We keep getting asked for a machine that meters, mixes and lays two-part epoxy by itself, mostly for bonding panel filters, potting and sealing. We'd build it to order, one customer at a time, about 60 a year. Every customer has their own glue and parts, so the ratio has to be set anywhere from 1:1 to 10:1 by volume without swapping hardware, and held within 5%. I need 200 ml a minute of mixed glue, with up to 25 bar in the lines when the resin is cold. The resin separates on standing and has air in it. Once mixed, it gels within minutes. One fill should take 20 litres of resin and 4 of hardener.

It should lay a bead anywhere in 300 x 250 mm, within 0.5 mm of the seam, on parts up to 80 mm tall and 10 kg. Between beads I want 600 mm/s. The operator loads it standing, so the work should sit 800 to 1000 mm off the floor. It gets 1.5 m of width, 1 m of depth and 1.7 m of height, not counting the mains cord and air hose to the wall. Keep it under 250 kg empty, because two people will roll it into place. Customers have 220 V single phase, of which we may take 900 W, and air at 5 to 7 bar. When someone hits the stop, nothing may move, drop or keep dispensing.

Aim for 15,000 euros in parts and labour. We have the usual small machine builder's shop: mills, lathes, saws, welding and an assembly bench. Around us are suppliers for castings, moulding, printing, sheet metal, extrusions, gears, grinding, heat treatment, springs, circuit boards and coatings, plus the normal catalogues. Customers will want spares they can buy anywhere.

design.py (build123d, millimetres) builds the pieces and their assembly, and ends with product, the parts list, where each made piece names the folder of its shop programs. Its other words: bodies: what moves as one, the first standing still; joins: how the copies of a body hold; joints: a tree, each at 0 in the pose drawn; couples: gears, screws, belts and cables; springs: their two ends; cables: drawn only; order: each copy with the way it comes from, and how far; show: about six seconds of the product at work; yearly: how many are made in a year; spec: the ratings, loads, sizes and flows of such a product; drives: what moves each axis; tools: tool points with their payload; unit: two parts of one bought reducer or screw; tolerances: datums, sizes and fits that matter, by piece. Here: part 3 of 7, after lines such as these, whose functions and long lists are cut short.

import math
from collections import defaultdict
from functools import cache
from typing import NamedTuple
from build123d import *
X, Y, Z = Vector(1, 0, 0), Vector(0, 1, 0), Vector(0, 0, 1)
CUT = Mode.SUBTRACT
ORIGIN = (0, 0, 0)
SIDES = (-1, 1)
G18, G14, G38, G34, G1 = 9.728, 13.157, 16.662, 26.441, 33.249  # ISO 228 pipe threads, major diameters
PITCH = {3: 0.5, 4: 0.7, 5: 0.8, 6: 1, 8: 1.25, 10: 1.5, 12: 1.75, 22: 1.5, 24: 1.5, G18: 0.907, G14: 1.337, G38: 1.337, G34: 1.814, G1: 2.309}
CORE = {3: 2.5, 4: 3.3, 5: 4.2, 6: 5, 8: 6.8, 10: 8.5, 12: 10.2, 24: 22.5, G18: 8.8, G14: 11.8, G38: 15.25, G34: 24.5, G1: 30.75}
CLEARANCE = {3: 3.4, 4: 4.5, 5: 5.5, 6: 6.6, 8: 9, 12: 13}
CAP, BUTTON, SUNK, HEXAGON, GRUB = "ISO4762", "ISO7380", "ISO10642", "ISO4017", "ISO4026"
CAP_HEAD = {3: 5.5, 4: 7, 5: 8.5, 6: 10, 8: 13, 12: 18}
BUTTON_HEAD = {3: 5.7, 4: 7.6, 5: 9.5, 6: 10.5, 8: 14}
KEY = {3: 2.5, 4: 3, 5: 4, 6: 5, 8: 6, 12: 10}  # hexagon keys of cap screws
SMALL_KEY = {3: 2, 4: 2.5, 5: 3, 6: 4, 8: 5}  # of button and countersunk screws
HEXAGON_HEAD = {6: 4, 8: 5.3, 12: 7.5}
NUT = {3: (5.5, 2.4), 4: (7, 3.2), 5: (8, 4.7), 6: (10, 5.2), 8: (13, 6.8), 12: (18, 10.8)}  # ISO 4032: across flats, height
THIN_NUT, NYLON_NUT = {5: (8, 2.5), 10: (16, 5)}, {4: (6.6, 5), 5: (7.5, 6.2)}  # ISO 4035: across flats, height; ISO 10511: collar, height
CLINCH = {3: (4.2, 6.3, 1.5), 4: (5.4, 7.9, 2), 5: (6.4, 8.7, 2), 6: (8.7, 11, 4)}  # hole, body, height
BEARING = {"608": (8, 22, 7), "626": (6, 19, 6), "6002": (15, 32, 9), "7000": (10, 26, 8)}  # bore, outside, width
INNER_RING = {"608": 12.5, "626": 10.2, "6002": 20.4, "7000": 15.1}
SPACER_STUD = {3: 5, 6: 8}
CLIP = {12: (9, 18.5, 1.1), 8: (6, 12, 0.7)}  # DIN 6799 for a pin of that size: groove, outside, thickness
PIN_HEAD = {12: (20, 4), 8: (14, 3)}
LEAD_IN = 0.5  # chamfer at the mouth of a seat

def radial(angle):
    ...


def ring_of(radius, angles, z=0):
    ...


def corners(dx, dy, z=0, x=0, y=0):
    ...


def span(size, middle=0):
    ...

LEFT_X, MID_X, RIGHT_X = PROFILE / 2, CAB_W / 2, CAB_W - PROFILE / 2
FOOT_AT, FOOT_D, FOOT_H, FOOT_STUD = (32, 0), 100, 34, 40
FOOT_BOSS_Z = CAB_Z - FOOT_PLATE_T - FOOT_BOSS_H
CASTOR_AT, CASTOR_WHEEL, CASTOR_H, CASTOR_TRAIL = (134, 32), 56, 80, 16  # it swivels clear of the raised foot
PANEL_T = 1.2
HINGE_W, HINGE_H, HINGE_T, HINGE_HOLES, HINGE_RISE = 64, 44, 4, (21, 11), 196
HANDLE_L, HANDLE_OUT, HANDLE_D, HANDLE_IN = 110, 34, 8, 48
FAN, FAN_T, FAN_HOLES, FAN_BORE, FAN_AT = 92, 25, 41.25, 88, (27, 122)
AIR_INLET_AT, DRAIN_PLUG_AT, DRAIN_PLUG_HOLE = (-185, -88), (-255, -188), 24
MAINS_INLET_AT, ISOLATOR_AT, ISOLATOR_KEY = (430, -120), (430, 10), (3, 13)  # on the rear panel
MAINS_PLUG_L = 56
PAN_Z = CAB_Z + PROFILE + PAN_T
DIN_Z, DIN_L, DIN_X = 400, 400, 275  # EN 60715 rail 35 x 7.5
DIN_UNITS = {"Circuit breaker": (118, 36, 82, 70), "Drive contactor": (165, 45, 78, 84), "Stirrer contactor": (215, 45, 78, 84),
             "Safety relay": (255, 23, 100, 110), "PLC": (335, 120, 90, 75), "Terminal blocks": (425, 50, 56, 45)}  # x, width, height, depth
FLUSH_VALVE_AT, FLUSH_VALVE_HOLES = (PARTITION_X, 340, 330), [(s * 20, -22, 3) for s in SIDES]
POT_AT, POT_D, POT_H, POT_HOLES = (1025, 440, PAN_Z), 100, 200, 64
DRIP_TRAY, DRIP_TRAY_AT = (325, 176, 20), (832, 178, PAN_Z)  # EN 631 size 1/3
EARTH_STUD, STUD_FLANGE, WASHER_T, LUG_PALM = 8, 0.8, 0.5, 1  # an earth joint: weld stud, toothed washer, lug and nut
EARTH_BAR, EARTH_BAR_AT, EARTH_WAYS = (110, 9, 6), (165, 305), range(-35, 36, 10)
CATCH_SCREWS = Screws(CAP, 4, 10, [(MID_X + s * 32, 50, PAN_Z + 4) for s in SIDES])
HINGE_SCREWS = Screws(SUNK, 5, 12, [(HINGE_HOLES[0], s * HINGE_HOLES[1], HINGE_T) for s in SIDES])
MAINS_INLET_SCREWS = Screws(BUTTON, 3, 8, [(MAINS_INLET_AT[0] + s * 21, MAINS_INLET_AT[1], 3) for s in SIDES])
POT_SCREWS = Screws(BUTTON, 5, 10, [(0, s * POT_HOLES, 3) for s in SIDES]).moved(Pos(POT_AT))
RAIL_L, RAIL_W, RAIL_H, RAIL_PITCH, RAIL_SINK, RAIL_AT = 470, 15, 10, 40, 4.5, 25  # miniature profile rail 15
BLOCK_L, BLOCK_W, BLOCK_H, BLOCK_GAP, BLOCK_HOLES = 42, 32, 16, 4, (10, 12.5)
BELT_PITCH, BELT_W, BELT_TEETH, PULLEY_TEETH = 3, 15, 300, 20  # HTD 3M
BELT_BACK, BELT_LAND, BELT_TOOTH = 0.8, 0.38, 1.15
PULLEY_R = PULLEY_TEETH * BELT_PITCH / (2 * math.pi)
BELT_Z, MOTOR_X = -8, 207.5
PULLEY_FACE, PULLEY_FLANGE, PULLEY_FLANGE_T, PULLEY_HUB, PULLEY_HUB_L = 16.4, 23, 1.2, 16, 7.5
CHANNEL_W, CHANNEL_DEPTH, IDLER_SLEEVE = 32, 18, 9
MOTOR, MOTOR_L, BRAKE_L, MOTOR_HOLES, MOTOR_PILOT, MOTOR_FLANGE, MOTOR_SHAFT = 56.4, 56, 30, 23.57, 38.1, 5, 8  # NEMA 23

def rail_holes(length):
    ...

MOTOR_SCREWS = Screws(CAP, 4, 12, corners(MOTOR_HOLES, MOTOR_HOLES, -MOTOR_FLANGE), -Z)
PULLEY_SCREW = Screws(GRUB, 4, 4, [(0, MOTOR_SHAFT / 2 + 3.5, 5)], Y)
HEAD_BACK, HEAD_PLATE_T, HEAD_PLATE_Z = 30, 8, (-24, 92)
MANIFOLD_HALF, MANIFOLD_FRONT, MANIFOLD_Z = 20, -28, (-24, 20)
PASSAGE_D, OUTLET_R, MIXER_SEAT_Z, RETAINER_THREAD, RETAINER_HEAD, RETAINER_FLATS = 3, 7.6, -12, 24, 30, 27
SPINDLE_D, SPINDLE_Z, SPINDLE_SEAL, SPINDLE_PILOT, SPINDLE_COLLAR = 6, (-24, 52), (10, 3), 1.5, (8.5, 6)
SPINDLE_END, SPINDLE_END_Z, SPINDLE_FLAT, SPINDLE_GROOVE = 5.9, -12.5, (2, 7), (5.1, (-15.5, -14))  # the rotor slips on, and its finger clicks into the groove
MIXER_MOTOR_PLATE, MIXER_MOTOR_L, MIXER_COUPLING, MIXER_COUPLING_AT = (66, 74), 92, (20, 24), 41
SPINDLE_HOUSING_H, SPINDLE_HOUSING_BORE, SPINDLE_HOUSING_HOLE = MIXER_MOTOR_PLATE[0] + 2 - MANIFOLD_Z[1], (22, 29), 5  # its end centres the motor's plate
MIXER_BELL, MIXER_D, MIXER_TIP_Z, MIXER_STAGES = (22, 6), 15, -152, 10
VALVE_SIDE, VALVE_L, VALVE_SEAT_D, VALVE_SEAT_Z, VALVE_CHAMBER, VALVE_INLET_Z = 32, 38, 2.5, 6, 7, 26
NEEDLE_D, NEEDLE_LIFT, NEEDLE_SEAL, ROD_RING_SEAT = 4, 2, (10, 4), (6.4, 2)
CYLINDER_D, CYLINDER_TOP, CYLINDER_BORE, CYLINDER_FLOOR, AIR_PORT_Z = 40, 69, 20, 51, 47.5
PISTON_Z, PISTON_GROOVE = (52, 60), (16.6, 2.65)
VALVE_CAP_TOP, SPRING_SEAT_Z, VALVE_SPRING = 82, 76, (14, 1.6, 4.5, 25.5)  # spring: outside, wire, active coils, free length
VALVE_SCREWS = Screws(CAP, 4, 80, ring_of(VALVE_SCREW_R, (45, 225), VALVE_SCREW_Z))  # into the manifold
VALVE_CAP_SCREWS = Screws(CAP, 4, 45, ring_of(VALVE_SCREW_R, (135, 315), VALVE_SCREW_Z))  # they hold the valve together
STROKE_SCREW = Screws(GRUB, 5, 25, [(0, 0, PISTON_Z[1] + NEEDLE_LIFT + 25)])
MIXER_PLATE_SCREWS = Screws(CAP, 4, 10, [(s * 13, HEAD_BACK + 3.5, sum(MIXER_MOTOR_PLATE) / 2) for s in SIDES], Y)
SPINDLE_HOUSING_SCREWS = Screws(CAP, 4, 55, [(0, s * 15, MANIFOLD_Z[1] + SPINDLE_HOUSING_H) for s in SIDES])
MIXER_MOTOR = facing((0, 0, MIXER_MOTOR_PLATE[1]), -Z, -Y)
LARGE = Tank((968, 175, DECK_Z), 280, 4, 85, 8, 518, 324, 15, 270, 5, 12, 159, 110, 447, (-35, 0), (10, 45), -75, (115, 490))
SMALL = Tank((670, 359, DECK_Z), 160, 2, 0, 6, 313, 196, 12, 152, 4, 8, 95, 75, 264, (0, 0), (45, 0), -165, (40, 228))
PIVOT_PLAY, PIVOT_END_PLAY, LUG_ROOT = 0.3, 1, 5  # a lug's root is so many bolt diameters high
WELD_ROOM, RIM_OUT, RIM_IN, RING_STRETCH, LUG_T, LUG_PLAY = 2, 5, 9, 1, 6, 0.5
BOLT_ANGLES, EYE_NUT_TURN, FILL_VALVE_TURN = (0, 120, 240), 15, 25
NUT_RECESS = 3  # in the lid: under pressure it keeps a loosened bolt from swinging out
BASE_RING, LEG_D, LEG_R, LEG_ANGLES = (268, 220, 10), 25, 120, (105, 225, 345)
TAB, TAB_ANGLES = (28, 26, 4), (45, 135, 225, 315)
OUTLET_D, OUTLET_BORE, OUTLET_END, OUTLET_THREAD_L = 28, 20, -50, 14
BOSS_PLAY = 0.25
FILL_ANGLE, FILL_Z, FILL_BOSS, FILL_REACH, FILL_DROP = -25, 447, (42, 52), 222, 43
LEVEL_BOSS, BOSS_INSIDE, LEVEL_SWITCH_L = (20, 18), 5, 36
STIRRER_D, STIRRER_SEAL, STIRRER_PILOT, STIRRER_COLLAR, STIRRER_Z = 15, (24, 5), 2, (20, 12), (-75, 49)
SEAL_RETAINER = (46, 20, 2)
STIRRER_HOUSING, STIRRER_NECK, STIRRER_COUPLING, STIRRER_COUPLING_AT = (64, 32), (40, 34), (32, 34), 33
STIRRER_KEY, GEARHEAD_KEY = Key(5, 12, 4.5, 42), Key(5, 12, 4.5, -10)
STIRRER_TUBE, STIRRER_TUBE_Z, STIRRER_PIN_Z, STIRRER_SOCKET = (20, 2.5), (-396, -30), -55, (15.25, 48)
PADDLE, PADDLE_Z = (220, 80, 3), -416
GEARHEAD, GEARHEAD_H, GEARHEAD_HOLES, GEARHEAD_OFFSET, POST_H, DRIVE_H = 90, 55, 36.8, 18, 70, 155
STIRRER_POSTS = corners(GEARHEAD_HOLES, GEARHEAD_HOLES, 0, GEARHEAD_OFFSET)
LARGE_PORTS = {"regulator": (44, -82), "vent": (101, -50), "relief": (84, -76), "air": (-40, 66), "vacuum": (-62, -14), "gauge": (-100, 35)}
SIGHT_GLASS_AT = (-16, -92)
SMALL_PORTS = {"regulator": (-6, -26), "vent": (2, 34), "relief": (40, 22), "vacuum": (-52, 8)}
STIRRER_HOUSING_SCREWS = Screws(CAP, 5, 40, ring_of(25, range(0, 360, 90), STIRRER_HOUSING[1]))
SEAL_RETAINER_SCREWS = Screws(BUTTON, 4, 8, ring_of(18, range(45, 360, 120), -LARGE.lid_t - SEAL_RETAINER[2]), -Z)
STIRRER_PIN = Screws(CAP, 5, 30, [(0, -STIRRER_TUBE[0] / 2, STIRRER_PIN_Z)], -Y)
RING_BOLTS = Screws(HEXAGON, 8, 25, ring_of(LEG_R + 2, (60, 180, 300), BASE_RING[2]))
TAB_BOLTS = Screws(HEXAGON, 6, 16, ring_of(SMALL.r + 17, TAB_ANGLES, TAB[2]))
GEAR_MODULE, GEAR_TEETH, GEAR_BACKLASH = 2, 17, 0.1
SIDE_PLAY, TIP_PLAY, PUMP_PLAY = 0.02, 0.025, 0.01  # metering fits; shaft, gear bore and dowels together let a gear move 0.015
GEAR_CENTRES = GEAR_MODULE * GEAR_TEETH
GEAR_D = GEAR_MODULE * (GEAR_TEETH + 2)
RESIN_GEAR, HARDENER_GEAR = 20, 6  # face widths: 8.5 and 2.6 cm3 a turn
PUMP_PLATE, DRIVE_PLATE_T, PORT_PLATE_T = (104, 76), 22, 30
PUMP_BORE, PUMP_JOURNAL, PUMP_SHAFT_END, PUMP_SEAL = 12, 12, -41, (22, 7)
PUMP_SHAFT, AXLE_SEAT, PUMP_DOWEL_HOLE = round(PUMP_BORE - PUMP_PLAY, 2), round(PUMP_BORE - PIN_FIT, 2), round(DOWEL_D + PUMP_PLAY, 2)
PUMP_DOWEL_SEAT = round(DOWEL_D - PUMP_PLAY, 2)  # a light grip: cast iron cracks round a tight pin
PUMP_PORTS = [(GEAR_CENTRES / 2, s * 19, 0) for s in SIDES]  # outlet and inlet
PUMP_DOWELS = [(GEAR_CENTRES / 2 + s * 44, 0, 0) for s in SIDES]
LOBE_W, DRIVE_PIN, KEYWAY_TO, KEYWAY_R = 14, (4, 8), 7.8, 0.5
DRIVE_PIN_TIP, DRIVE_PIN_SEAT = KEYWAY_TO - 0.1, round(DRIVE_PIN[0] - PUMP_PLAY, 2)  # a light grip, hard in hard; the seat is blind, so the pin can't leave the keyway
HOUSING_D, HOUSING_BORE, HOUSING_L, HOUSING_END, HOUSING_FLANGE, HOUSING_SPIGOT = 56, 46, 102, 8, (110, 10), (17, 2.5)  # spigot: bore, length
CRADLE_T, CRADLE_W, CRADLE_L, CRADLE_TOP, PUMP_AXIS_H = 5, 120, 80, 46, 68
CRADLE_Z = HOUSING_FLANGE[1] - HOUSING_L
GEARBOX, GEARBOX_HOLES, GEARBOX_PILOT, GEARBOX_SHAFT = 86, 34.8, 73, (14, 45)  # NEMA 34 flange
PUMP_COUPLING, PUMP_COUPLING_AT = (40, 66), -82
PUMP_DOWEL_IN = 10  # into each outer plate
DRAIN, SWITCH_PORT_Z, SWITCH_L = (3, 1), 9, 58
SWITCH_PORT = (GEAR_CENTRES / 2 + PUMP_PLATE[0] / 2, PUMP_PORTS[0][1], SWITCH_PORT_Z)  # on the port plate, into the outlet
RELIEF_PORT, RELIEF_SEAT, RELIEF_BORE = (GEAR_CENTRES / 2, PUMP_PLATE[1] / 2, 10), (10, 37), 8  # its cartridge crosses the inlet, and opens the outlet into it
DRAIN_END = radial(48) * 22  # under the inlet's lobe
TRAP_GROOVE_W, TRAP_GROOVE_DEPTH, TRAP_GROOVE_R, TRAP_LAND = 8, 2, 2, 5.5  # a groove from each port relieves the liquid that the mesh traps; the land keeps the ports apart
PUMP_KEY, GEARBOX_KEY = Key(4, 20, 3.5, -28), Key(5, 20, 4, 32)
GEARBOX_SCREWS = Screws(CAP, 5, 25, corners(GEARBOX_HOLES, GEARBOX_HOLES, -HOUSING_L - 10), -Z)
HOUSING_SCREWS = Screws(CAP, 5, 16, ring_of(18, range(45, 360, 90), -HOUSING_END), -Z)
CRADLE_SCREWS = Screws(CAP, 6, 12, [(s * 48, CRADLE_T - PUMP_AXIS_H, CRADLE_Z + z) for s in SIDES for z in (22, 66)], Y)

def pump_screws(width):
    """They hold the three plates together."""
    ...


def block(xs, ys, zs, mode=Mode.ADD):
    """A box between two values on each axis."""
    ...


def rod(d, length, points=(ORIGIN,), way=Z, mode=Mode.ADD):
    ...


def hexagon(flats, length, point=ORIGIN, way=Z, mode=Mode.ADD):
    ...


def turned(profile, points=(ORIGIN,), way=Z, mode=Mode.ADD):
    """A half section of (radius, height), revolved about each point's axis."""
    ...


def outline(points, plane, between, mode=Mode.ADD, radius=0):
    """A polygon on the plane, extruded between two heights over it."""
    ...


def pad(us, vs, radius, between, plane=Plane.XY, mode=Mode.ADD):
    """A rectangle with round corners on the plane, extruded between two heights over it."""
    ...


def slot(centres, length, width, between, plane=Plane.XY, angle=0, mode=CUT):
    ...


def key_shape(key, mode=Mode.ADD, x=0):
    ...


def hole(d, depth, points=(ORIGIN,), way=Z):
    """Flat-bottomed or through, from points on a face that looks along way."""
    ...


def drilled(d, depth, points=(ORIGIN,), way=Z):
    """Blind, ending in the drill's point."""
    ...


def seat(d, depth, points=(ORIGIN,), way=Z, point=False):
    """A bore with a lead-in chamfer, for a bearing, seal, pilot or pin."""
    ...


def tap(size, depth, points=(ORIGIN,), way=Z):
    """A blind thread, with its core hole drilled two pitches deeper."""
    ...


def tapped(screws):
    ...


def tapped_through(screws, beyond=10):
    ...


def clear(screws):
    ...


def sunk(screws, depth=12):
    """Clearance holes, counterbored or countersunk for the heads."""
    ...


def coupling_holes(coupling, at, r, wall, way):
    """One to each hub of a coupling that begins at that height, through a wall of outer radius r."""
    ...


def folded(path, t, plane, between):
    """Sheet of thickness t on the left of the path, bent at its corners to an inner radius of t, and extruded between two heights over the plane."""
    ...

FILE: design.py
@cache
def make_valve_cap():
    r, spigot = CYLINDER_D / 2, CYLINDER_BORE / 2 - 0.03
    with BuildPart() as cap:
        turned([(0, CYLINDER_TOP - 2), (spigot - 0.4, CYLINDER_TOP - 2), (spigot, CYLINDER_TOP - 1.6), (spigot, CYLINDER_TOP), (r, CYLINDER_TOP), (r, VALVE_CAP_TOP - 0.5), (r - 0.5, VALVE_CAP_TOP), (0, VALVE_CAP_TOP)])
        hole(VALVE_SPRING[0] + 1, SPRING_SEAT_Z - CYLINDER_TOP + 2, [(0, 0, SPRING_SEAT_Z)])
        tapped_through(STROKE_SCREW, 0)
        hole(1.5, VALVE_CAP_TOP - SPRING_SEAT_Z, [(5.5, 0, VALVE_CAP_TOP)])  # vents the spring's room
        sunk(VALVE_SCREWS)
        sunk(VALVE_CAP_SCREWS)
    return cap.part


@cache
def make_valve_needle():
    r, cone = NEEDLE_D / 2, math.tan(math.radians(30))
    tip, full = VALVE_SEAT_Z - (VALVE_SEAT_D / 2 - 0.5) / cone, VALVE_SEAT_Z + (r - VALVE_SEAT_D / 2) / cone
    with BuildPart() as needle:
        turned([(0, tip), (0.5, tip), (r, full), (r, PISTON_Z[0]), (1.1, PISTON_Z[0]), (1.1, PISTON_Z[0] + 1.1), (1.5, PISTON_Z[0] + 1.1), (1.5, PISTON_Z[0] + 4.2), (1.2, PISTON_Z[0] + 4.5), (0, PISTON_Z[0] + 4.5)])
    return needle.part


@cache
def make_valve_piston():
    r, groove, (low, high) = CYLINDER_BORE / 2 - 0.05, span(PISTON_GROOVE[1], sum(PISTON_Z) / 2), PISTON_Z
    with BuildPart() as piston:
        turned([(0, low), (r - 0.4, low), (r, low + 0.4), (r, groove[0]), (PISTON_GROOVE[0] / 2, groove[0]), (PISTON_GROOVE[0] / 2, groove[1]), (r, groove[1]), (r, high), (0, high)])
        hole(3, high - low, [(0, 0, high)])  # M3, sealed with thread lock
    return piston.part


@cache
def make_valve_spring():
    with BuildPart() as spring:
        rod(VALVE_SPRING[0], SPRING_SEAT_Z - PISTON_Z[1])
        hole(VALVE_SPRING[0] - 2 * VALVE_SPRING[1], SPRING_SEAT_Z - PISTON_Z[1], way=-Z)
    return spring.part


def bearing_housing(d, height, bearing, pilot, collar):
    """Takes two bearings with the spindle's collar between them; the lower one stands out as its pilot."""
    bore, outside, width = BEARING[bearing]
    turned([(0, 0), (d / 2, 0), (d / 2, height - 0.5), (d / 2 - 0.5, height), (0, height)])
    seat(outside, 2 * width + collar - pilot + 0.2, way=-Z)
    hole((bore + outside) / 2 + 1.5, height, way=-Z)


@cache
def make_spindle_housing():
    with BuildPart() as housing:
        bearing_housing(MOTOR_PILOT, SPINDLE_HOUSING_H, "626", SPINDLE_PILOT, SPINDLE_COLLAR[1])
        hole(SPINDLE_HOUSING_HOLE, SPINDLE_HOUSING_H, SPINDLE_HOUSING_SCREWS.under(MANIFOLD_Z[1]))
        seat(*SPINDLE_HOUSING_BORE, [Z * SPINDLE_HOUSING_H])
        coupling_holes(MIXER_COUPLING, MIXER_COUPLING_AT - MANIFOLD_Z[1], MOTOR_PILOT / 2, (MOTOR_PILOT - SPINDLE_HOUSING_BORE[0]) / 2, X)
    return housing.part


@cache
def make_bearing_spacer(bearing, length):
    """Between the two outer rings, as long as the spindle's collar."""
    bore, outside, _ = BEARING[bearing]
    with BuildPart() as spacer:
        rod(outside - 0.1, length)
        hole(round(outside - (outside - bore) / 4), length, way=-Z)
    return spacer.part


def spindle(d, zs, collar, collar_z):
    r = d / 2
    turned([(0, zs[0]), (r - 0.5, zs[0]), (r, zs[0] + 0.8), (r, collar_z), (collar[0] / 2, collar_z), (collar[0] / 2, collar_z + collar[1]), (r, collar_z + collar[1]),
            (r, zs[1] - 0.8), (r - 0.5, zs[1]), (0, zs[1])])


SPINDLE_COLLAR_Z = MANIFOLD_Z[1] - SPINDLE_PILOT + BEARING["626"][2]


@cache
def make_mixer_spindle():
    with BuildPart() as shaft:
        spindle(SPINDLE_D, SPINDLE_Z, SPINDLE_COLLAR, SPINDLE_COLLAR_Z)
        for waist, (low, high) in ((SPINDLE_END, (SPINDLE_Z[0], SPINDLE_END_Z)), SPINDLE_GROOVE):
            turned([(waist / 2, low), (SPINDLE_D, low), (SPINDLE_D, high), (waist / 2, high)], mode=CUT)
        block((SPINDLE_FLAT[0], SPINDLE_D), span(SPINDLE_D), (SPINDLE_Z[0], SPINDLE_Z[0] + SPINDLE_FLAT[1]), CUT)  # the flat drives the rotor
    return shaft.part


@cache
def make_mixer_motor_plate():
    t = MIXER_MOTOR_PLATE[1] - MIXER_MOTOR_PLATE[0]
    with BuildPart() as plate:
        block(span(2 * HEAD_BACK), span(2 * HEAD_BACK), MIXER_MOTOR_PLATE)
        seat(MOTOR_PILOT + 0.1, t, [MIXER_MOTOR.position])
        tapped_through(MOTOR_SCREWS.moved(MIXER_MOTOR))
        tapped(MIXER_PLATE_SCREWS)
    return plate.part

@cache
def make_mixer_retainer():
    r, top, head = RETAINER_THREAD / 2, MIXER_SEAT_Z - MIXER_BELL[1], MANIFOLD_Z[0] - 2
    with BuildPart() as retainer:
        turned([(0, top), (r - 1, top), (r, top - 1), (r, head + 2.5), (r - 1.1, head + 2.5), (r - 1.1, head), (RETAINER_HEAD / 2, head), (RETAINER_HEAD / 2, head - 8),
                (RETAINER_HEAD / 2 - 3, head - 11), (0, head - 11)])
        hole(MIXER_D + 0.25, 20, [(0, 0, top)])
        for side in SIDES:
            block((side * RETAINER_FLATS / 2, side * RETAINER_FLATS), span(RETAINER_FLATS), (head - 11, head), CUT)
    return retainer.part


# ================================================================ pressure tanks


def shell_ports(tank):
    """Angle, height and diameter of each boss in the shell."""
    return [(tank.level_angle, z, LEVEL_BOSS[0]) for z in tank.level_z] + [(FILL_ANGLE, FILL_Z, FILL_BOSS[0])] * (tank == LARGE)


@cache
def make_tank_shell(tank):
    with BuildPart() as shell:
        turned([(tank.r - tank.wall, tank.foot), (tank.r, tank.foot), (tank.r, tank.rim - tank.plate), (tank.r - tank.wall, tank.rim - tank.plate)])
        for angle, z, d in shell_ports(tank):
            hole(d, 20, [radial(angle) * (tank.r + 5) + Z * z], radial(angle))
    return shell.part


@cache
def make_tank_bottom(tank):
    with BuildPart() as bottom:
        rod(tank.d - 2 * tank.wall - BOSS_PLAY, tank.plate)
        hole(OUTLET_D + BOSS_PLAY, tank.plate, [(*tank.outlet, 0)], -Z)
        hole(G14, tank.plate, [(*tank.switch, 0)], -Z)
    return bottom.part


@cache
def make_tank_rim(tank):
    (r, width, depth), top = tank.groove, tank.plate
    with BuildPart() as rim:
        rod(tank.d + 2 * RIM_OUT, top)
        hole(tank.d - 2 * RIM_IN, top, way=-Z)
        turned([(r - width / 2, top), (r + width / 2, top), (r + width / 2, top - depth), (r - width / 2, top - depth)], mode=CUT)
    return rim.part


@cache
def make_tank_lid(tank):
    t = tank.lid_t
    with BuildPart() as lid:
        with BuildSketch(Plane.XY.offset(-t)):
            Circle(tank.lid_d / 2)
            with PolarLocations(tank.bolt_r, len(BOLT_ANGLES)):
                RectangleRounded(3.6 * tank.bolt, 3.5 * tank.bolt, 4)
            with PolarLocations(tank.bolt_r + tank.bolt, len(BOLT_ANGLES)):
                SlotCenterToCenter(2 * tank.bolt, tank.bolt + 1, mode=CUT)
        extrude(amount=t)
        hole(2.5 * tank.bolt + 1, NUT_RECESS, ring_of(tank.bolt_r, BOLT_ANGLES))
        hole(G14, t, [(*p, 0) for p in (LARGE_PORTS if tank == LARGE else SMALL_PORTS).values()])
        if tank == LARGE:
            hole(G1, t, [(*SIGHT_GLASS_AT, 0)])
            seat(BEARING["6002"][1], STIRRER_PILOT)
            hole(25, STIRRER_PILOT + 0.5)  # clears the inner ring
            seat(STIRRER_SEAL[0], 2 * STIRRER_SEAL[1], [Z * -t], -Z)  # two seals back to back: one holds the pressure, one the vacuum
            tapped(SEAL_RETAINER_SCREWS)
            hole(STIRRER_D + 1, t)
            tapped(STIRRER_HOUSING_SCREWS)
            tap(6, 9.5, STIRRER_POSTS)
    return lid.part


@cache
def make_seal_retainer():
    outside, bore, t = SEAL_RETAINER
    with BuildPart() as retainer:
        rod(outside, t)
        hole(bore, t, way=-Z)
        clear(SEAL_RETAINER_SCREWS.moved(Pos(0, 0, LARGE.lid_t + t)))
    return retainer.part


@cache
def make_bolt_lug(tank):
    """It stands beside the swing bolt, with its hole on the origin."""
    root = math.sqrt(tank.r**2 - (tank.eye_w / 2 + LUG_PLAY) ** 2) - tank.bolt_r
    high = LUG_ROOT * tank.bolt / 2  # spreads the bolt's pull over the shell
    with BuildPart() as lug:
        with BuildSketch():
            Circle(1.1 * tank.bolt)
            Polygon((root, -high), (root + 3, -high), (0, -1.1 * tank.bolt), (0, 1.1 * tank.bolt), (root + 3, high), (root, high), align=None)
            Circle((tank.bolt + PIVOT_PLAY) / 2, mode=CUT)
        extrude(amount=LUG_T)
    return lug.part


@cache
def make_boss(size, thread):
    """A socket that is welded into the shell; its outer end lies on z = 0."""
    r = (size[0] - BOSS_PLAY) / 2
    with BuildPart() as boss:
        turned([(0, 0), (r - 1, 0), (r, -1), (r, -size[1]), (0, -size[1])])
        hole(CORE[thread], size[1])
        hole(thread, round(0.4 * thread + 7))
    return boss.part


@cache
def make_outlet_pipe(tank):
    r, end, top = G34 / 2, OUTLET_END, tank.floor
    with BuildPart() as pipe:
        turned([(OUTLET_BORE / 2, end), (r - 1.2, end), (r, end + 1.2), (r, end + OUTLET_THREAD_L), (r - 1.3, end + OUTLET_THREAD_L), (r - 1.3, end + OUTLET_THREAD_L + 3),
                (OUTLET_D / 2, end + OUTLET_THREAD_L + 3), (OUTLET_D / 2, top), (OUTLET_BORE / 2, top)])
    return pipe.part


@cache
def make_tank_leg():
    with BuildPart() as leg:
        rod(LEG_D, LARGE.under - BASE_RING[2])
    return leg.part


@cache
def make_base_ring():
    with BuildPart() as ring:
        rod(BASE_RING[0], BASE_RING[2])
        hole(BASE_RING[1] - 8, BASE_RING[2], way=-Z)
        clear(RING_BOLTS)
    return ring.part


@cache
def make_foot_tab():
    with BuildPart() as tab:
        pad((SMALL.r - 10, SMALL.r + TAB[0]), span(TAB[1]), 5, (0, TAB[2]))
        hole(SMALL.d + 0.2, TAB[2], way=-Z)
        clear(TAB_BOLTS.moved(Rot(0, 0, -TAB_ANGLES[0])))
    return tab.part


@cache
def make_stirrer_housing():
    """Its neck guards the coupling and centres the gearhead's boss."""
    (d, bore), length = STIRRER_NECK, POST_H - 0.5 - STIRRER_HOUSING[1]
    with BuildPart() as housing:
        bearing_housing(*STIRRER_HOUSING, "6002", STIRRER_PILOT, STIRRER_COLLAR[1])
        clear(STIRRER_HOUSING_SCREWS)
        rod(d, length, [Z * STIRRER_HOUSING[1]])
        seat(bore, length, [Z * (STIRRER_HOUSING[1] + length)])
        coupling_holes(STIRRER_COUPLING, STIRRER_COUPLING_AT, d / 2, (d - bore) / 2, Y)
    return housing.part


STIRRER_COLLAR_Z = BEARING["6002"][2] - STIRRER_PILOT


@cache
def make_stirrer_spindle():
    with BuildPart() as shaft:
        spindle(STIRRER_D, STIRRER_Z, STIRRER_COLLAR, STIRRER_COLLAR_Z)
        clear(STIRRER_PIN)
        key_shape(STIRRER_KEY, CUT)
    return shaft.part


@cache
def make_stirrer_tube():
    with BuildPart() as tube:
        rod(STIRRER_TUBE[0], STIRRER_TUBE_Z[1] - STIRRER_TUBE_Z[0], [(0, 0, STIRRER_TUBE_Z[0])])
        hole(STIRRER_TUBE[0] - 2 * STIRRER_TUBE[1], STIRRER_TUBE_Z[1] - STIRRER_TUBE_Z[0], [(0, 0, STIRRER_TUBE_Z[1])])
        drilled(*STIRRER_SOCKET, [(0, 0, STIRRER_TUBE_Z[1])])
        clear(STIRRER_PIN)
    return tube.part


@cache
def make_paddle():
    faces = span(PADDLE[2])
    with BuildPart() as paddle:
        pad(span(PADDLE[0]), (0, PADDLE[1]), 12, faces, Plane.XZ)
        block(span(STIRRER_TUBE[0] + 2 * BOSS_PLAY), faces, (STIRRER_TUBE_Z[0] - PADDLE_Z, PADDLE[1]), CUT)
        hole(30, PADDLE[2], [(s * 65, faces[1], PADDLE[1] / 2) for s in SIDES], Y)
    return paddle.part


# ================================================================ gear pumps


def pump_plate(t):
    """The outline that the three plates share."""
    pad(span(PUMP_PLATE[0], GEAR_CENTRES / 2), span(PUMP_PLATE[1]), 7, (0, t))


def pump_screw_holes(d, t):
    hole(d, t, [(x, y, t) for x, y, _ in pump_screws(RESIN_GEAR).points])


@cache
def make_pump_drive_plate():
    with BuildPart() as plate:
        pump_plate(DRIVE_PLATE_T)
        seat(PUMP_DOWEL_SEAT, PUMP_DOWEL_IN + 1, [(x, y, DRIVE_PLATE_T) for x, y, _ in PUMP_DOWELS], point=True)
        slot([tuple(DRAIN_END / 2)], DRAIN_END.length + DRAIN[0], DRAIN[0], (DRIVE_PLATE_T - DRAIN[1], DRIVE_PLATE_T), angle=X.get_angle(DRAIN_END))  # drains the seal to the inlet
        pump_screw_holes(6, DRIVE_PLATE_T)
        seat(PUMP_BORE, DRIVE_PLATE_T, [(0, 0, DRIVE_PLATE_T)])
        seat(AXLE_SEAT, PUMP_JOURNAL + 1.5, [(GEAR_CENTRES, 0, DRIVE_PLATE_T)], point=True)
        seat(PUMP_SEAL[0], PUMP_SEAL[1] + HOUSING_SPIGOT[1], way=-Z)  # takes the seal, and behind it the housing's spigot
        tapped(HOUSING_SCREWS)
    return plate.part


@cache
def make_pump_gear_plate(width):
    with BuildPart() as plate:
        pump_plate(width)
        hole(PUMP_DOWEL_HOLE, width, PUMP_DOWELS, -Z)
        pump_screw_holes(CLEARANCE[6], width)
        hole(GEAR_D + 2 * TIP_PLAY, width, [(x, 0, width) for x in (0, GEAR_CENTRES)])
        slot([(GEAR_CENTRES / 2, 0)], 2 * PUMP_PORTS[1][1] + LOBE_W, LOBE_W, (0, width), angle=90)
    return plate.part


@cache
def make_pump_port_plate():
    with BuildPart() as plate:
        pump_plate(PORT_PLATE_T)
        seat(PUMP_DOWEL_HOLE, PUMP_DOWEL_IN + 1, PUMP_DOWELS, -Z, point=True)
        pump_screw_holes(CLEARANCE[6], PORT_PLATE_T)
        seat(PUMP_BORE, PUMP_JOURNAL + 1.5, [(x, 0, 0) for x in (0, GEAR_CENTRES)], -Z, point=True)
        ports = [(x, y, PORT_PLATE_T) for x, y, _ in PUMP_PORTS]
        hole(CORE[G38], PORT_PLATE_T, ports)
        hole(G38, 13, ports)
        for side, (x, y, _) in zip(SIDES, PUMP_PORTS):
            pad(span(TRAP_GROOVE_W, x), sorted((side * TRAP_LAND / 2, y)), TRAP_GROOVE_R, (0, TRAP_GROOVE_DEPTH), mode=CUT)
        tap(G18, 8.5, [SWITCH_PORT], X)
        hole(5.8, PUMP_PLATE[0] / 2, [SWITCH_PORT], X)
        tap(G14, 10, [RELIEF_PORT], Y)
        drilled(*RELIEF_SEAT, [RELIEF_PORT], Y)
        hole(RELIEF_BORE, RELIEF_PORT[1] - PUMP_PORTS[0][1], [RELIEF_PORT], Y)
    return plate.part


def gear_section():
    """Involute teeth of 20 degrees; a tooth stands on +x."""
    pitch_r, alpha = GEAR_CENTRES / 2, math.radians(20)
    base_r, root_r = pitch_r * math.cos(alpha), pitch_r - 1.25 * GEAR_MODULE
    involute = lambda r: math.tan(a := math.acos(base_r / r)) - a
    half = lambda r: (math.pi * GEAR_MODULE / 2 - GEAR_BACKLASH) / (2 * pitch_r) + involute(pitch_r) - involute(r)
    at = lambda r, a: (r * math.cos(a), r * math.sin(a))
    flank = [(r, half(r)) for r in (base_r + (GEAR_D / 2 - base_r) * k / 4 for k in range(5))]
    neck, foot = (root_r + 0.8, half(base_r)), (root_r, half(base_r) + 0.045)
    with BuildSketch() as tooth:
        with BuildLine():
            for s in SIDES:
                Spline(*[at(r, s * a) for r, a in flank])
                Polyline(at(base_r, s * flank[0][1]), at(neck[0], s * neck[1]), at(foot[0], s * foot[1]), at(root_r - 1, s * foot[1]))
            ThreePointArc(at(GEAR_D / 2, -flank[-1][1]), (GEAR_D / 2, 0), at(GEAR_D / 2, flank[-1][1]))
            Line(at(root_r - 1, -foot[1]), at(root_r - 1, foot[1]))
        make_face()
    with BuildSketch() as section:
        Circle(root_r)
        with PolarLocations(0, GEAR_TEETH):
            add(tooth.sketch)
    return section.sketch


@cache
def make_pump_gear(width):
    with BuildPart() as gear:
        extrude(gear_section(), amount=width - SIDE_PLAY, dir=Z)
        hole(PUMP_BORE, width, way=-Z)
        pad((-KEYWAY_R, KEYWAY_TO), span(DRIVE_PIN[0]), KEYWAY_R, (0, width), mode=CUT)
    return gear.part


def pump_shaft(zs):
    r = PUMP_SHAFT / 2
    turned([(0, zs[0]), (r - 0.6, zs[0]), (r, zs[0] + 0.6), (r, zs[1] - 0.6), (r - 0.6, zs[1]), (0, zs[1])])


@cache
def make_pump_shaft(width):
    with BuildPart() as shaft:
        pump_shaft((PUMP_SHAFT_END, DRIVE_PLATE_T + width + PUMP_JOURNAL))
        drilled(DRIVE_PIN_SEAT, DRIVE_PIN[1], [(DRIVE_PIN_TIP, 0, DRIVE_PLATE_T + width / 2)], X)
        key_shape(PUMP_KEY, CUT)
    return shaft.part


@cache
def make_pump_axle(width):
    with BuildPart() as axle:
        pump_shaft((DRIVE_PLATE_T - PUMP_JOURNAL - 0.5, DRIVE_PLATE_T + width + PUMP_JOURNAL + 0.5))
    return axle.part


@cache
def make_pump_housing():
    """It centres the gearbox on the pump, and guards the coupling."""
    r, flange, spigot, high = HOUSING_D / 2, HOUSING_FLANGE[0] / 2, PUMP_SEAL[0] / 2 - 0.02, HOUSING_SPIGOT[1]
    with BuildPart() as housing:
        turned([(0, -HOUSING_L), (flange, -HOUSING_L), (flange, CRADLE_Z), (r, CRADLE_Z), (r, -LEAD_IN), (r - LEAD_IN, 0), (spigot, 0), (spigot, high - LEAD_IN), (spigot - LEAD_IN, high), (0, high)])
        seat(GEARBOX_PILOT + 0.05, 3.5, [Z * -HOUSING_L], -Z)
        hole(HOUSING_BORE, HOUSING_L - HOUSING_END, [Z * -HOUSING_L], -Z)
        hole(HOUSING_SPIGOT[0], HOUSING_END + high, [Z * high])
        coupling_holes(PUMP_COUPLING, PUMP_COUPLING_AT, r, r - HOUSING_BORE / 2, Y)
        clear(GEARBOX_SCREWS)
        clear(HOUSING_SCREWS)
    return housing.part


@cache
def make_pump_cradle():
    with BuildPart() as cradle:
        folded([(-PUMP_AXIS_H, CRADLE_Z + CRADLE_L), (-PUMP_AXIS_H, CRADLE_Z), (CRADLE_TOP, CRADLE_Z)], CRADLE_T, Plane.YZ, span(CRADLE_W))
        hole(HOUSING_D + 1, CRADLE_T, [Z * CRADLE_Z], -Z)
        tapped_through(GEARBOX_SCREWS, 0)
        clear(CRADLE_SCREWS)
    return cradle.part


# ================================================================ standard parts


@cache
def make_screw(kind, size, length):
    r, tip = size / 2, 0.7 * PITCH[size]
    shank = [(0, -length), (r - tip, -length), (r, tip - length)]
    with BuildPart() as screw:
        if kind == CAP:
            turned([*shank, (r, 0), (CAP_HEAD[size] / 2, 0), (CAP_HEAD[size] / 2, 0.9 * size), (CAP_HEAD[size] / 2 - 0.1 * size, size), (0, size)])
            hexagon(KEY[size], 0.55 * size, Z * size, -Z, CUT)
        elif kind == BUTTON:
            head, high = BUTTON_HEAD[size] / 2, 0.55 * size
            with BuildSketch(Plane.XZ):
                with BuildLine():
                    Polyline((0.45 * head, high), (0, high), *shank, (r, 0), (head, 0), (head, 0.15 * high))
                    RadiusArc((0.45 * head, high), (head, 0.15 * high), 1.3 * head)
                make_face()
            revolve(axis=Axis.Z)
            hexagon(SMALL_KEY[size], 0.6 * high, Z * high, -Z, CUT)
        elif kind == SUNK:
            turned([*shank, (r, -0.62 * size), (1.12 * size, 0), (0, 0)])
            hexagon(SMALL_KEY[size], 0.4 * size, ORIGIN, -Z, CUT)
        else:
            turned([*shank, (r, 0), (0, 0)])
            if kind == HEXAGON:
                hexagon(NUT[size][0], HEXAGON_HEAD[size])
            else:
                hexagon(size / 2, 0.4 * size, ORIGIN, -Z, CUT)
    return screw.part


@cache
def make_nut(size, thin=False, nylon=False):
    with BuildPart() as nut:
        hexagon(*(THIN_NUT if thin else NUT)[size])
        if nylon:
            rod(*NYLON_NUT[size])
        hole(size, 2 * size, way=-Z)
    return nut.part


@cache
def make_clinch_nut(size):
    shank, body, high = CLINCH[size]
    with BuildPart() as nut:
        turned([(size / 2, -0.9), (shank / 2, -0.9), (shank / 2, 0), (body / 2, 0), (body / 2, high), (size / 2, high)])
    return nut.part


@cache
def make_hammer_nut():  # M5, for slot 8
    with BuildPart() as nut:
        outline([(-9.5, 0), (-9.5, -2.5), (-7, -5), (7, -5), (9.5, -2.5), (9.5, 0), (3.9, 0), (3.9, 2.2), (-3.9, 2.2), (-3.9, 0)], Plane.YZ, span(7.8))
        hole(5, 7.2, [(0, 0, 2.2)])
    return nut.part


@cache
def make_ring_nut():  # M22 x 1.5, for panel fittings
    with BuildPart() as nut:
        hexagon(26, 4)
        hole(22, 4, way=-Z)
    return nut.part


def make_sleeve(bore, outside, length, start=ORIGIN, way=Z):
    with BuildPart() as sleeve:
        rod(outside, length, [start], way)
        hole(bore, length, [start], -way)
    return sleeve.part


@cache
def make_pin(d, length, start=ORIGIN):
    with BuildPart() as pin:
        turned([(0, 0), (d / 2 - 0.3, 0), (d / 2, 0.8), (d / 2, length - 0.8), (d / 2 - 0.3, length), (0, length)], [start])
    return pin.part


@cache
def make_key(key):
    with BuildPart() as piece:
        with BuildSketch():
            SlotOverall(key.length, key.width)
        extrude(amount=key.width)
        chamfer(piece.faces().sort_by(Axis.Z)[0].edges() + piece.faces().sort_by(Axis.Z)[-1].edges(), 0.2)
    return piece.part


@cache
def make_keyed_shaft(d, zs, key, x=0):
    with BuildPart() as shaft:
        turned([(0, zs[0]), (d / 2, zs[0]), (d / 2, zs[1] - 0.5), (d / 2 - 0.5, zs[1]), (0, zs[1])], [X * x])
        key_shape(key, x=x)
    return shaft.part


@cache
def make_clevis_pin(tank):
    """Its head bears on z = 0; the clip's groove lies beyond the lugs."""
    r, (groove, _, t), (head, high) = tank.bolt / 2, CLIP[tank.bolt], PIN_HEAD[tank.bolt]
    near = -tank.over_lugs - PIVOT_END_PLAY
    far = near - t - 0.05
    with BuildPart() as pin:
        turned([(0, high), (head / 2 - 1, high), (head / 2, high - 1), (head / 2, 0), (r, 0), (r, near), (groove / 2, near), (groove / 2, far), (r, far), (r, far - 2), (r - 1, far - 3), (0, far - 3)])
    return pin.part


@cache
def make_clip(size):
    groove, outside, t = CLIP[size]
    with BuildPart() as clip:
        rod(outside, t)
        hole(groove, t, way=-Z)
        block((0, outside), span(0.85 * groove), (0, t), CUT)
    return clip.part


@cache
def make_toothed_washer():  # DIN 6798 A, M4
    with BuildPart() as washer:
        rod(8, WASHER_T)
        hole(4.3, WASHER_T, way=-Z)
        with PolarLocations(4, 11):
            Box(2, 0.5, 2, mode=CUT)
    return washer.part


@cache
def make_grommet(d, t):
    """For a hole of d in a wall of t, whose face lies on z = 0."""
    r, lip = d / 2, min(2.5, d / 8)
    with BuildPart() as grommet:
        turned([(r - lip, lip), (r + lip / 2, lip), (r + lip, 0), (r, 0), (r, -t), (r + 0.4 * lip, -t), (r - 0.3 * lip, -t - lip), (r - lip, -t - lip)])
    return grommet.part


@cache
def make_gland():
    with BuildPart() as gland:
        rod(22, 10, way=-Z)
        hexagon(27, 5)
        turned([(0, 5), (10.5, 5), (10.5, 24), (8, 29), (0, 29)])
        hexagon(24, 14, Z * 8)
        hole(7, 39, [Z * 29])
    return gland.part


@cache
def make_spacer(size, flats, length):
    """A hexagon spacer with a stud below and a thread above."""
    with BuildPart() as spacer:
        hexagon(flats, length)
        rod(size, SPACER_STUD[size], way=-Z)
        hole(size, 2 * size + 1, [(0, 0, length)])
    return spacer.part


@cache
def make_inner_ring(name):
    r, width = BEARING[name][0] / 2, BEARING[name][2]
    with BuildPart() as ring:
        turned([(r, 0.3), (r + 0.3, 0), (INNER_RING[name] / 2, 0), (INNER_RING[name] / 2, width), (r + 0.3, width), (r, width - 0.3)])
    return ring.part


@cache
def make_outer_ring(name):
    r, width = BEARING[name][1] / 2, BEARING[name][2]
    with BuildPart() as ring:
        turned([(r, 0.3), (r - 0.3, 0), (INNER_RING[name] / 2 + 0.3, 0), (INNER_RING[name] / 2 + 0.3, width), (r - 0.3, width), (r, width - 0.3)])
    return ring.part


@cache
def make_o_ring(bore, cord):
    with BuildPart() as ring:
        Torus((bore + cord) / 2, cord / 2)
    return ring.part


@cache
def make_lip_seal(bore, outside, width):
    r, wall = bore / 2, (outside - bore) / 2
    with BuildPart() as seal:
        turned([(r - 0.18 * wall, 0.15 * width), (r + 0.3 * wall, 0), (r + 0.45 * wall, 0.55 * width), (r + 0.7 * wall, 0.55 * width), (r + 0.7 * wall, 0), (r + wall, 0), (r + wall, width), (r, width)])
    return seal.part


@cache
def make_mixer_seal():
    """Its wet face lies on z = 0; the spring's groove is filled, and holds no glue."""
    r, (outside, width) = SPINDLE_D / 2, SPINDLE_SEAL
    with BuildPart() as seal:
        turned([(r, 0), (outside / 2, 0), (outside / 2, width), (r + 0.05, width), (r + 0.05, 1.4), (r, 0.8)])
    return seal.part


@cache
def make_coupling(size, lower, upper, keys=()):
    """Two clamp hubs and a spider; lower and upper are a bore and its depth."""
    d, length = size
    with BuildPart() as coupling:
        waist = span(length / 6, length / 2)
        turned([(0, 0), (d / 2, 0), (d / 2, waist[0]), (d / 2 - 1, waist[0]), (d / 2 - 1, waist[1]), (d / 2, waist[1]), (d / 2, length), (0, length)])
        hole(*lower, way=-Z)
        hole(*upper, [(0, 0, length)])
        for key, zs in zip(keys, ((0, lower[1]), (length - upper[1], length))):
            block((-key.floor - key.width - 0.3, 0), span(key.width), zs, CUT)
        for zs in ((0, waist[0] - 1), (waist[1] + 1, length)):
            block((0, d), span(1), zs, CUT)
            hole(d / 5, 0.3 * d, [(0.34 * d, d / 2, sum(zs) / 2)], Y)
    return coupling.part


# ---------------------------------------------------------------- cabinet fittings


@cache
def make_foot_base():
    with BuildPart() as base:
        turned([(0, 0), (FOOT_D / 2, 0), (FOOT_D / 2, 12), (FOOT_D / 2 - 6, 19), (18, FOOT_H - 5), (14, FOOT_H), (0, FOOT_H)])
    return base.part


@cache
def make_foot_stud():
    with BuildPart() as stud:
        hexagon(17, 6, Z * FOOT_H)
        rod(12, FOOT_STUD, [Z * FOOT_H])
        hexagon(18, 6, Z * FOOT_BOSS_Z, -Z)  # its thin lock nut, tight under the boss
    return stud.part


CASTOR_AXLE = (CASTOR_TRAIL, 0, CASTOR_WHEEL / 2 - CASTOR_H)


@cache
def make_castor_fork():
    with BuildPart() as fork:
        rod(10, 12)
        hexagon(17, 5, way=-Z)
        rod(42, 12, [(0, 0, -5)], -Z)
        for side in SIDES:
            outline([(-14, -12), (14, -12), (CASTOR_TRAIL + 10, CASTOR_AXLE[2] - 8), (CASTOR_TRAIL - 8, CASTOR_AXLE[2] - 8)], Plane.XZ, (side * 12.5, side * 14.5), radius=4)
        rod(8, 34, [Vector(CASTOR_AXLE) - Y * 17], Y)
    return fork.part


@cache
def make_castor_wheel():
    r = CASTOR_WHEEL / 2
    with BuildPart() as wheel:
        turned([(4, -12), (r - 3, -12), (r, -8), (r, 8), (r - 3, 12), (4, 12)], [CASTOR_AXLE], Y)
    return wheel.part


@cache
def make_hinge_leaf(side):
    """The leaf on the post (side -1) has the outer knuckles and the pin."""
    knuckles = [(-HINGE_H / 2, -10.2), (10.2, HINGE_H / 2)] if side < 0 else [(-10, 10)]
    with BuildPart() as leaf:
        pad((side * (HINGE_T + 0.3), side * HINGE_W / 2), span(HINGE_H), 2, (0, HINGE_T))
        for ys in knuckles:
            block((0, side * 2 * HINGE_T), ys, (0, HINGE_T))
            rod(2 * HINGE_T, ys[1] - ys[0], [(0, ys[0], HINGE_T)], Y)
        rod(4 if side < 0 else 4.1, HINGE_H, [(0, -HINGE_H / 2, HINGE_T)], Y, Mode.ADD if side < 0 else CUT)
        sunk(HINGE_SCREWS.moved(Rot(0, 0, 90 - 90 * side)))
    return leaf.part


@cache
def make_door_handle():
    half, out = HANDLE_L / 2, HANDLE_OUT - HANDLE_D / 2
    with BuildPart() as handle:
        with BuildLine(Plane.YZ):
            FilletPolyline((-half, 0), (-half, out), (half, out), (half, 0), radius=14)
        with BuildSketch():
            with Locations((0, -half)):
                Circle(HANDLE_D / 2)
        sweep()
        hole(4, 9, [(0, s * half, 0) for s in SIDES], -Z)
    return handle.part


@cache
def make_door_catch():  # one magnet for each door
    with BuildPart() as catch:
        block(span(84), (24, 58), (0, 4))
        block(span(52), (24, 42), (4, 18))
        for side in SIDES:
            block((side * 8, side * 26), (PANEL_T, 24), (6, 18))
        clear(CATCH_SCREWS.moved(Pos(-MID_X, 0, -PAN_Z)))
    return catch.part


@cache
def make_fan():
    with BuildPart() as fan:
        pad(span(FAN), span(FAN), 5, (-FAN_T, 0))
        hole(FAN_BORE, FAN_T)
        hole(CLEARANCE[4], FAN_T, corners(FAN_HOLES, FAN_HOLES))
        rod(34, FAN_T - 1, [(0, 0, -FAN_T)])
        for angle in range(45, 360, 90):
            rod(3, FAN_BORE / 2 + 1, [(0, 0, 2 - FAN_T)], radial(angle))
        with Locations(*[Rot(0, 0, k * 360 / 7) * Pos(28, 0, -10) * Rot(35, 0, 0) for k in range(7)]):
            Box(27, 20, 1)
    return fan.part


@cache
def make_fan_guard():
    with BuildPart() as guard:
        for r in range(12, 48, 8):
            turned([(r - 1, 0), (r + 1, 0), (r + 1, 1.6), (r - 1, 1.6)])
        for angle in (45, 135):
            slot([(0, 0)], 2.9 * FAN_HOLES, 2, (0, 1.6), angle=angle, mode=Mode.ADD)
        rod(9, 1.6, corners(FAN_HOLES, FAN_HOLES))
        hole(CLEARANCE[4], 1.6, corners(FAN_HOLES, FAN_HOLES), -Z)
    return guard.part


@cache
def make_air_inlet():
    with BuildPart() as inlet:
        rod(22, 16, way=-Z)
        hexagon(26, 5)
        rod(18, 30)
        rod(16, 22, [(0, 0, 21)], -Y)
        hole(9, 43, [(0, 0, -16)], -Z)
        hole(8, 22, [(0, -22, 21)], -Y)
    return inlet.part


@cache
def make_hole_plug():
    r = DRAIN_PLUG_HOLE / 2
    with BuildPart() as plug:
        turned([(0, 4), (r + 1, 4), (r + 4, 0), (r, 0), (r, -PANEL_T), (r + 0.6, -PANEL_T), (r - 1, -6), (r - 3, -6), (r - 3, 0), (0, 0)])
    return plug.part


def mains_pins(mode):  # IEC 60320 C19 and C20
    for x, y in ((-6.5, -4), (6.5, -4), (0, 4)):
        block(span(5, x), span(2, y), (-16, -2), mode)


@cache
def make_mains_plug():
    with BuildPart() as plug:
        pad(span(27), span(20), 3, (-16, 3))
        pad(span(32), span(24), 5, (3, 32))
        turned([(0, 32), (8, 32), (5.5, MAINS_PLUG_L), (0, MAINS_PLUG_L)])
        mains_pins(CUT)
    return plug.part


@cache
def make_mains_inlet():
    with BuildPart() as inlet:
        pad(span(52), span(30), 4, (0, 3))
        pad(span(30), span(24), 2, (-24, 0))
        pad(span(27), span(20), 3, (-16, 3), mode=CUT)
        mains_pins(Mode.ADD)
        clear(MAINS_INLET_SCREWS.moved(Pos(-MAINS_INLET_AT[0], -MAINS_INLET_AT[1], 0)))
    return inlet.part


@cache
def make_isolator():
    with BuildPart() as isolator:
        pad(span(48), span(48), 4, (0, 5))
        rod(36, 10, [(0, 0, 5)])
        pad(span(9), span(40), 3, (15, 28))
        rod(22, 12, way=-Z)
        rod(20, 30, way=-Z)
        block(span(ISOLATOR_KEY[0]), (0, ISOLATOR_KEY[1]), (-1, 0))
    return isolator.part


@cache
def make_power_supply(size, holes, thread):
    with BuildPart() as supply:
        block(span(size[0]), span(size[1]), (0, size[2]))
        block((size[0] / 2 - 16, size[0] / 2), span(size[1] - 8), (size[2] / 2, size[2]), CUT)  # the terminals' step
        slot([(k * 9, 0) for k in range(-6, 5)], size[1] - 30, 4, (size[2] - 1, size[2]), angle=90)
        hole(thread, thread + 1, holes, -Z)
    return supply.part


@cache
def make_din_rail():
    with BuildPart() as rail:
        half = [(13.5, 0), (13.5, 6.5), (17.5, 6.5), (17.5, 7.5), (12.5, 7.5), (12.5, 1)]
        outline([*half, *[(-u, v) for u, v in half[::-1]]], Plane.YZ, span(DIN_L))
        hole(CLEARANCE[4], 1, [(s * (DIN_L / 2 - 10), 0, 1) for s in SIDES])
    return rail.part


@cache
def make_din_unit(name):
    _, width, height, depth = DIN_UNITS[name]
    with BuildPart() as unit:
        half = [(height / 2, 4.5), (height / 2, 0.65 * depth), (22.5, 0.65 * depth), (22.5, depth)]
        outline([*half, *[(-u, v) for u, v in half[::-1]]], Plane.YZ, span(width))
        block(span(width), span(29), (4.5, 6.5), CUT)  # the clip that grips the rail
        block(span(width), span(35), (6.5, 7.5), CUT)
        hole(4, 3, [(x, y, 0.65 * depth) for x, y, _ in corners(width / 4, (height + 45) / 4)])
    return unit.part


@cache
def make_driver(size):
    length, width, high = size
    with BuildPart() as driver:
        block(span(length), span(width), (0, 3))
        block(span(length - 22), (8 - width / 2, width / 2), (3, high))
        block(span(length - 34), (-width / 2, 8 - width / 2), (high / 3, high / 3 + 12))  # plug-in terminals
        slot([(k * 8, 6) for k in range(-3, 4)], width - 24, 3, (high - 1, high), angle=90)
        hole(CLEARANCE[4], 3, [(s * (length / 2 - 5), 0, 3) for s in SIDES])
    return driver.part


@cache
def make_earth_stud():
    with BuildPart() as stud:
        rod(5.5, STUD_FLANGE)
        rod(4, EARTH_STUD)
    return stud.part


@cache
def make_earth_bar():
    length, width, high = EARTH_BAR
    with BuildPart() as bar:
        block(span(length), span(width), (0, high))
        hole(CLEARANCE[4], high, [(s * (length / 2 - 7), 0, 0) for s in SIDES], -Z)
        hole(3.2, 4, [(x, 0, high) for x in EARTH_WAYS])
    return bar.part


@cache
def make_earth_lug():
    with BuildPart() as lug:
        slot([(0, -3)], 15, 9, (0, LUG_PALM), angle=90, mode=Mode.ADD)
        rod(4.5, 10, [(0, -7, 2.5)], -Y)
        hole(4.3, LUG_PALM, way=-Z)
    return lug.part


@cache
def make_air_unit():
    with BuildPart() as unit:
        block(span(90), (20, 40), (0, 3))
        block(span(50), (-20, 30), (3, 50))
        rod(36, 75, [(0, -20, 27)], -Y)  # filter bowl
        rod(32, 45, [(0, 30, 27)], Y)  # knob
        rod(40, 20, [(0, 4, 50)])  # gauge
        rod(15, 80, [(-40, 0, 27)], X)
        for way in (Z, -Y):  # branches to the solvent pot and the flush valve
            rod(10, 16, [(33, 0, 27)], way)
        hole(CLEARANCE[4], 3, [(s * 38, 30, 3) for s in SIDES])
    return unit.part


@cache
def make_flush_valve():
    """Air comes in on +x and solvent on -x; both leave toward -y."""
    with BuildPart() as valve:
        block(span(60), (-28, 15), (0, 3))
        block(span(60), span(30), (3, 27))
        rod(22, 34, [(s * 15, 15, 15) for s in SIDES], Y)  # coils
        rod(12, 84, [(-42, 0, 19)], X)
        rod(12, 12, [(0, -15, 15)], -Y)
        hole(CLEARANCE[4], 3, FLUSH_VALVE_HOLES)
    return valve.part

@cache
def make_solvent_pot():
    r = POT_D / 2
    with BuildPart() as pot:
        pad(span(40), span(2 * POT_HOLES + 16), 5, (0, 3))
        turned([(0, 0), (r, 0), (r, POT_H - 16), (r + 6, POT_H - 16), (r + 6, POT_H), (0, POT_H)])
        rod(28, 55, [(0, 28, POT_H)])  # regulator
        rod(12, 40, [(28, -14, POT_H)])  # relief valve
        rod(12, 20, [(-28, -14, POT_H)])  # dip tube
        clear(POT_SCREWS.moved(Pos(POT_AT).inverse()))
    return pot.part


@cache
def make_drip_tray():
    length, width, high = DRIP_TRAY
    with BuildPart() as pan:
        pad(span(length - 24), span(width - 24), 20, (0, high))
        pad(span(length), span(width), 14, (high - 0.7, high))
        pad(span(length - 25.4), span(width - 25.4), 19.3, (0.7, high), mode=CUT)
    return pan.part


# ---------------------------------------------------------------- drive parts


def rail_section(play):
    side, waist = RAIL_W / 2 + play, RAIL_W / 2 - 1.2 + play
    half = [(side, -play), (side, 4.5), (waist, 5.8), (waist, 6.8), (side, 8), (side, RAIL_H + play)]
    return [*half, *[(-u, v) for u, v in half[::-1]]]


@cache
def make_rail(length):
    with BuildPart() as rail:
        outline(rail_section(0), Plane.YZ, span(length))
        tops = [(x, 0, RAIL_H) for x in rail_holes(length)]
        hole(3.5, RAIL_H, tops)
        hole(6, RAIL_SINK, tops)
    return rail.part


@cache
def make_rail_block():
    with BuildPart() as runner:
        block(span(26.7), span(BLOCK_W), (BLOCK_GAP, BLOCK_H))
        block(span(BLOCK_L), span(BLOCK_W - 1), (BLOCK_GAP, BLOCK_H - 0.6))  # end caps with wipers
        outline(rail_section(0.15), Plane.YZ, span(BLOCK_L), CUT)
        hole(3, 4, corners(*BLOCK_HOLES, BLOCK_H))
    return runner.part


@cache
def make_motor_case(length):
    """NEMA 23: the flange's face on z = 0, the body below, the socket toward -y."""
    with BuildPart() as case:
        pad(span(MOTOR), span(MOTOR), 4, (-length, 0))
        for x, y, _ in corners(MOTOR_HOLES + 5, MOTOR_HOLES + 5):
            pad(span(19.6, x), span(19.6, y), 4.8, (-length, -MOTOR_FLANGE), mode=CUT)
        rod(MOTOR_PILOT, 1.6)
        hole(MOTOR_SHAFT + 0.2, 30, [(0, 0, 1.6)])
        hole(5.1, MOTOR_FLANGE, corners(MOTOR_HOLES, MOTOR_HOLES))
        block(span(18), (-MOTOR / 2 - 7, -MOTOR / 2), (3 - length, 12 - length))
    return case.part


@cache
def make_motor_shaft(length):
    with BuildPart() as shaft:
        turned([(0, -28), (MOTOR_SHAFT / 2, -28), (MOTOR_SHAFT / 2, length - 0.5), (MOTOR_SHAFT / 2 - 0.5, length), (0, length)])
        block(span(MOTOR_SHAFT), (MOTOR_SHAFT / 2 - 0.5, MOTOR_SHAFT), (length - 15, length), CUT)
    return shaft.part


PULLEY_Z = span(PULLEY_FACE + 2 * PULLEY_FLANGE_T, BELT_Z)


def toothed_wheel(bore):
    with BuildSketch(Plane.XY.offset(BELT_Z)) as teeth:
        Circle(PULLEY_R - BELT_LAND)
        with PolarLocations(PULLEY_R - BELT_LAND - 0.1, PULLEY_TEETH, 180 / PULLEY_TEETH):
            Circle(BELT_TOOTH, mode=CUT)
    extrude(teeth.sketch, amount=PULLEY_FACE / 2, both=True)
    rod(PULLEY_FLANGE, PULLEY_FLANGE_T, [Z * PULLEY_Z[0], Z * (PULLEY_Z[1] - PULLEY_FLANGE_T)])
    hole(bore, 40, [Z * PULLEY_Z[0]], -Z)


@cache
def make_pulley():
    with BuildPart() as pulley:
        rod(PULLEY_HUB, PULLEY_HUB_L, [Z * PULLEY_Z[1]])
        toothed_wheel(MOTOR_SHAFT)
        hole(4, PULLEY_HUB / 2, [(0, PULLEY_HUB / 2, PULLEY_SCREW.points[0][2])], Y)
    return pulley.part


@cache
def make_idler_wheel():
    with BuildPart() as wheel:
        toothed_wheel(IDLER_SLEEVE + 0.1)
    return wheel.part
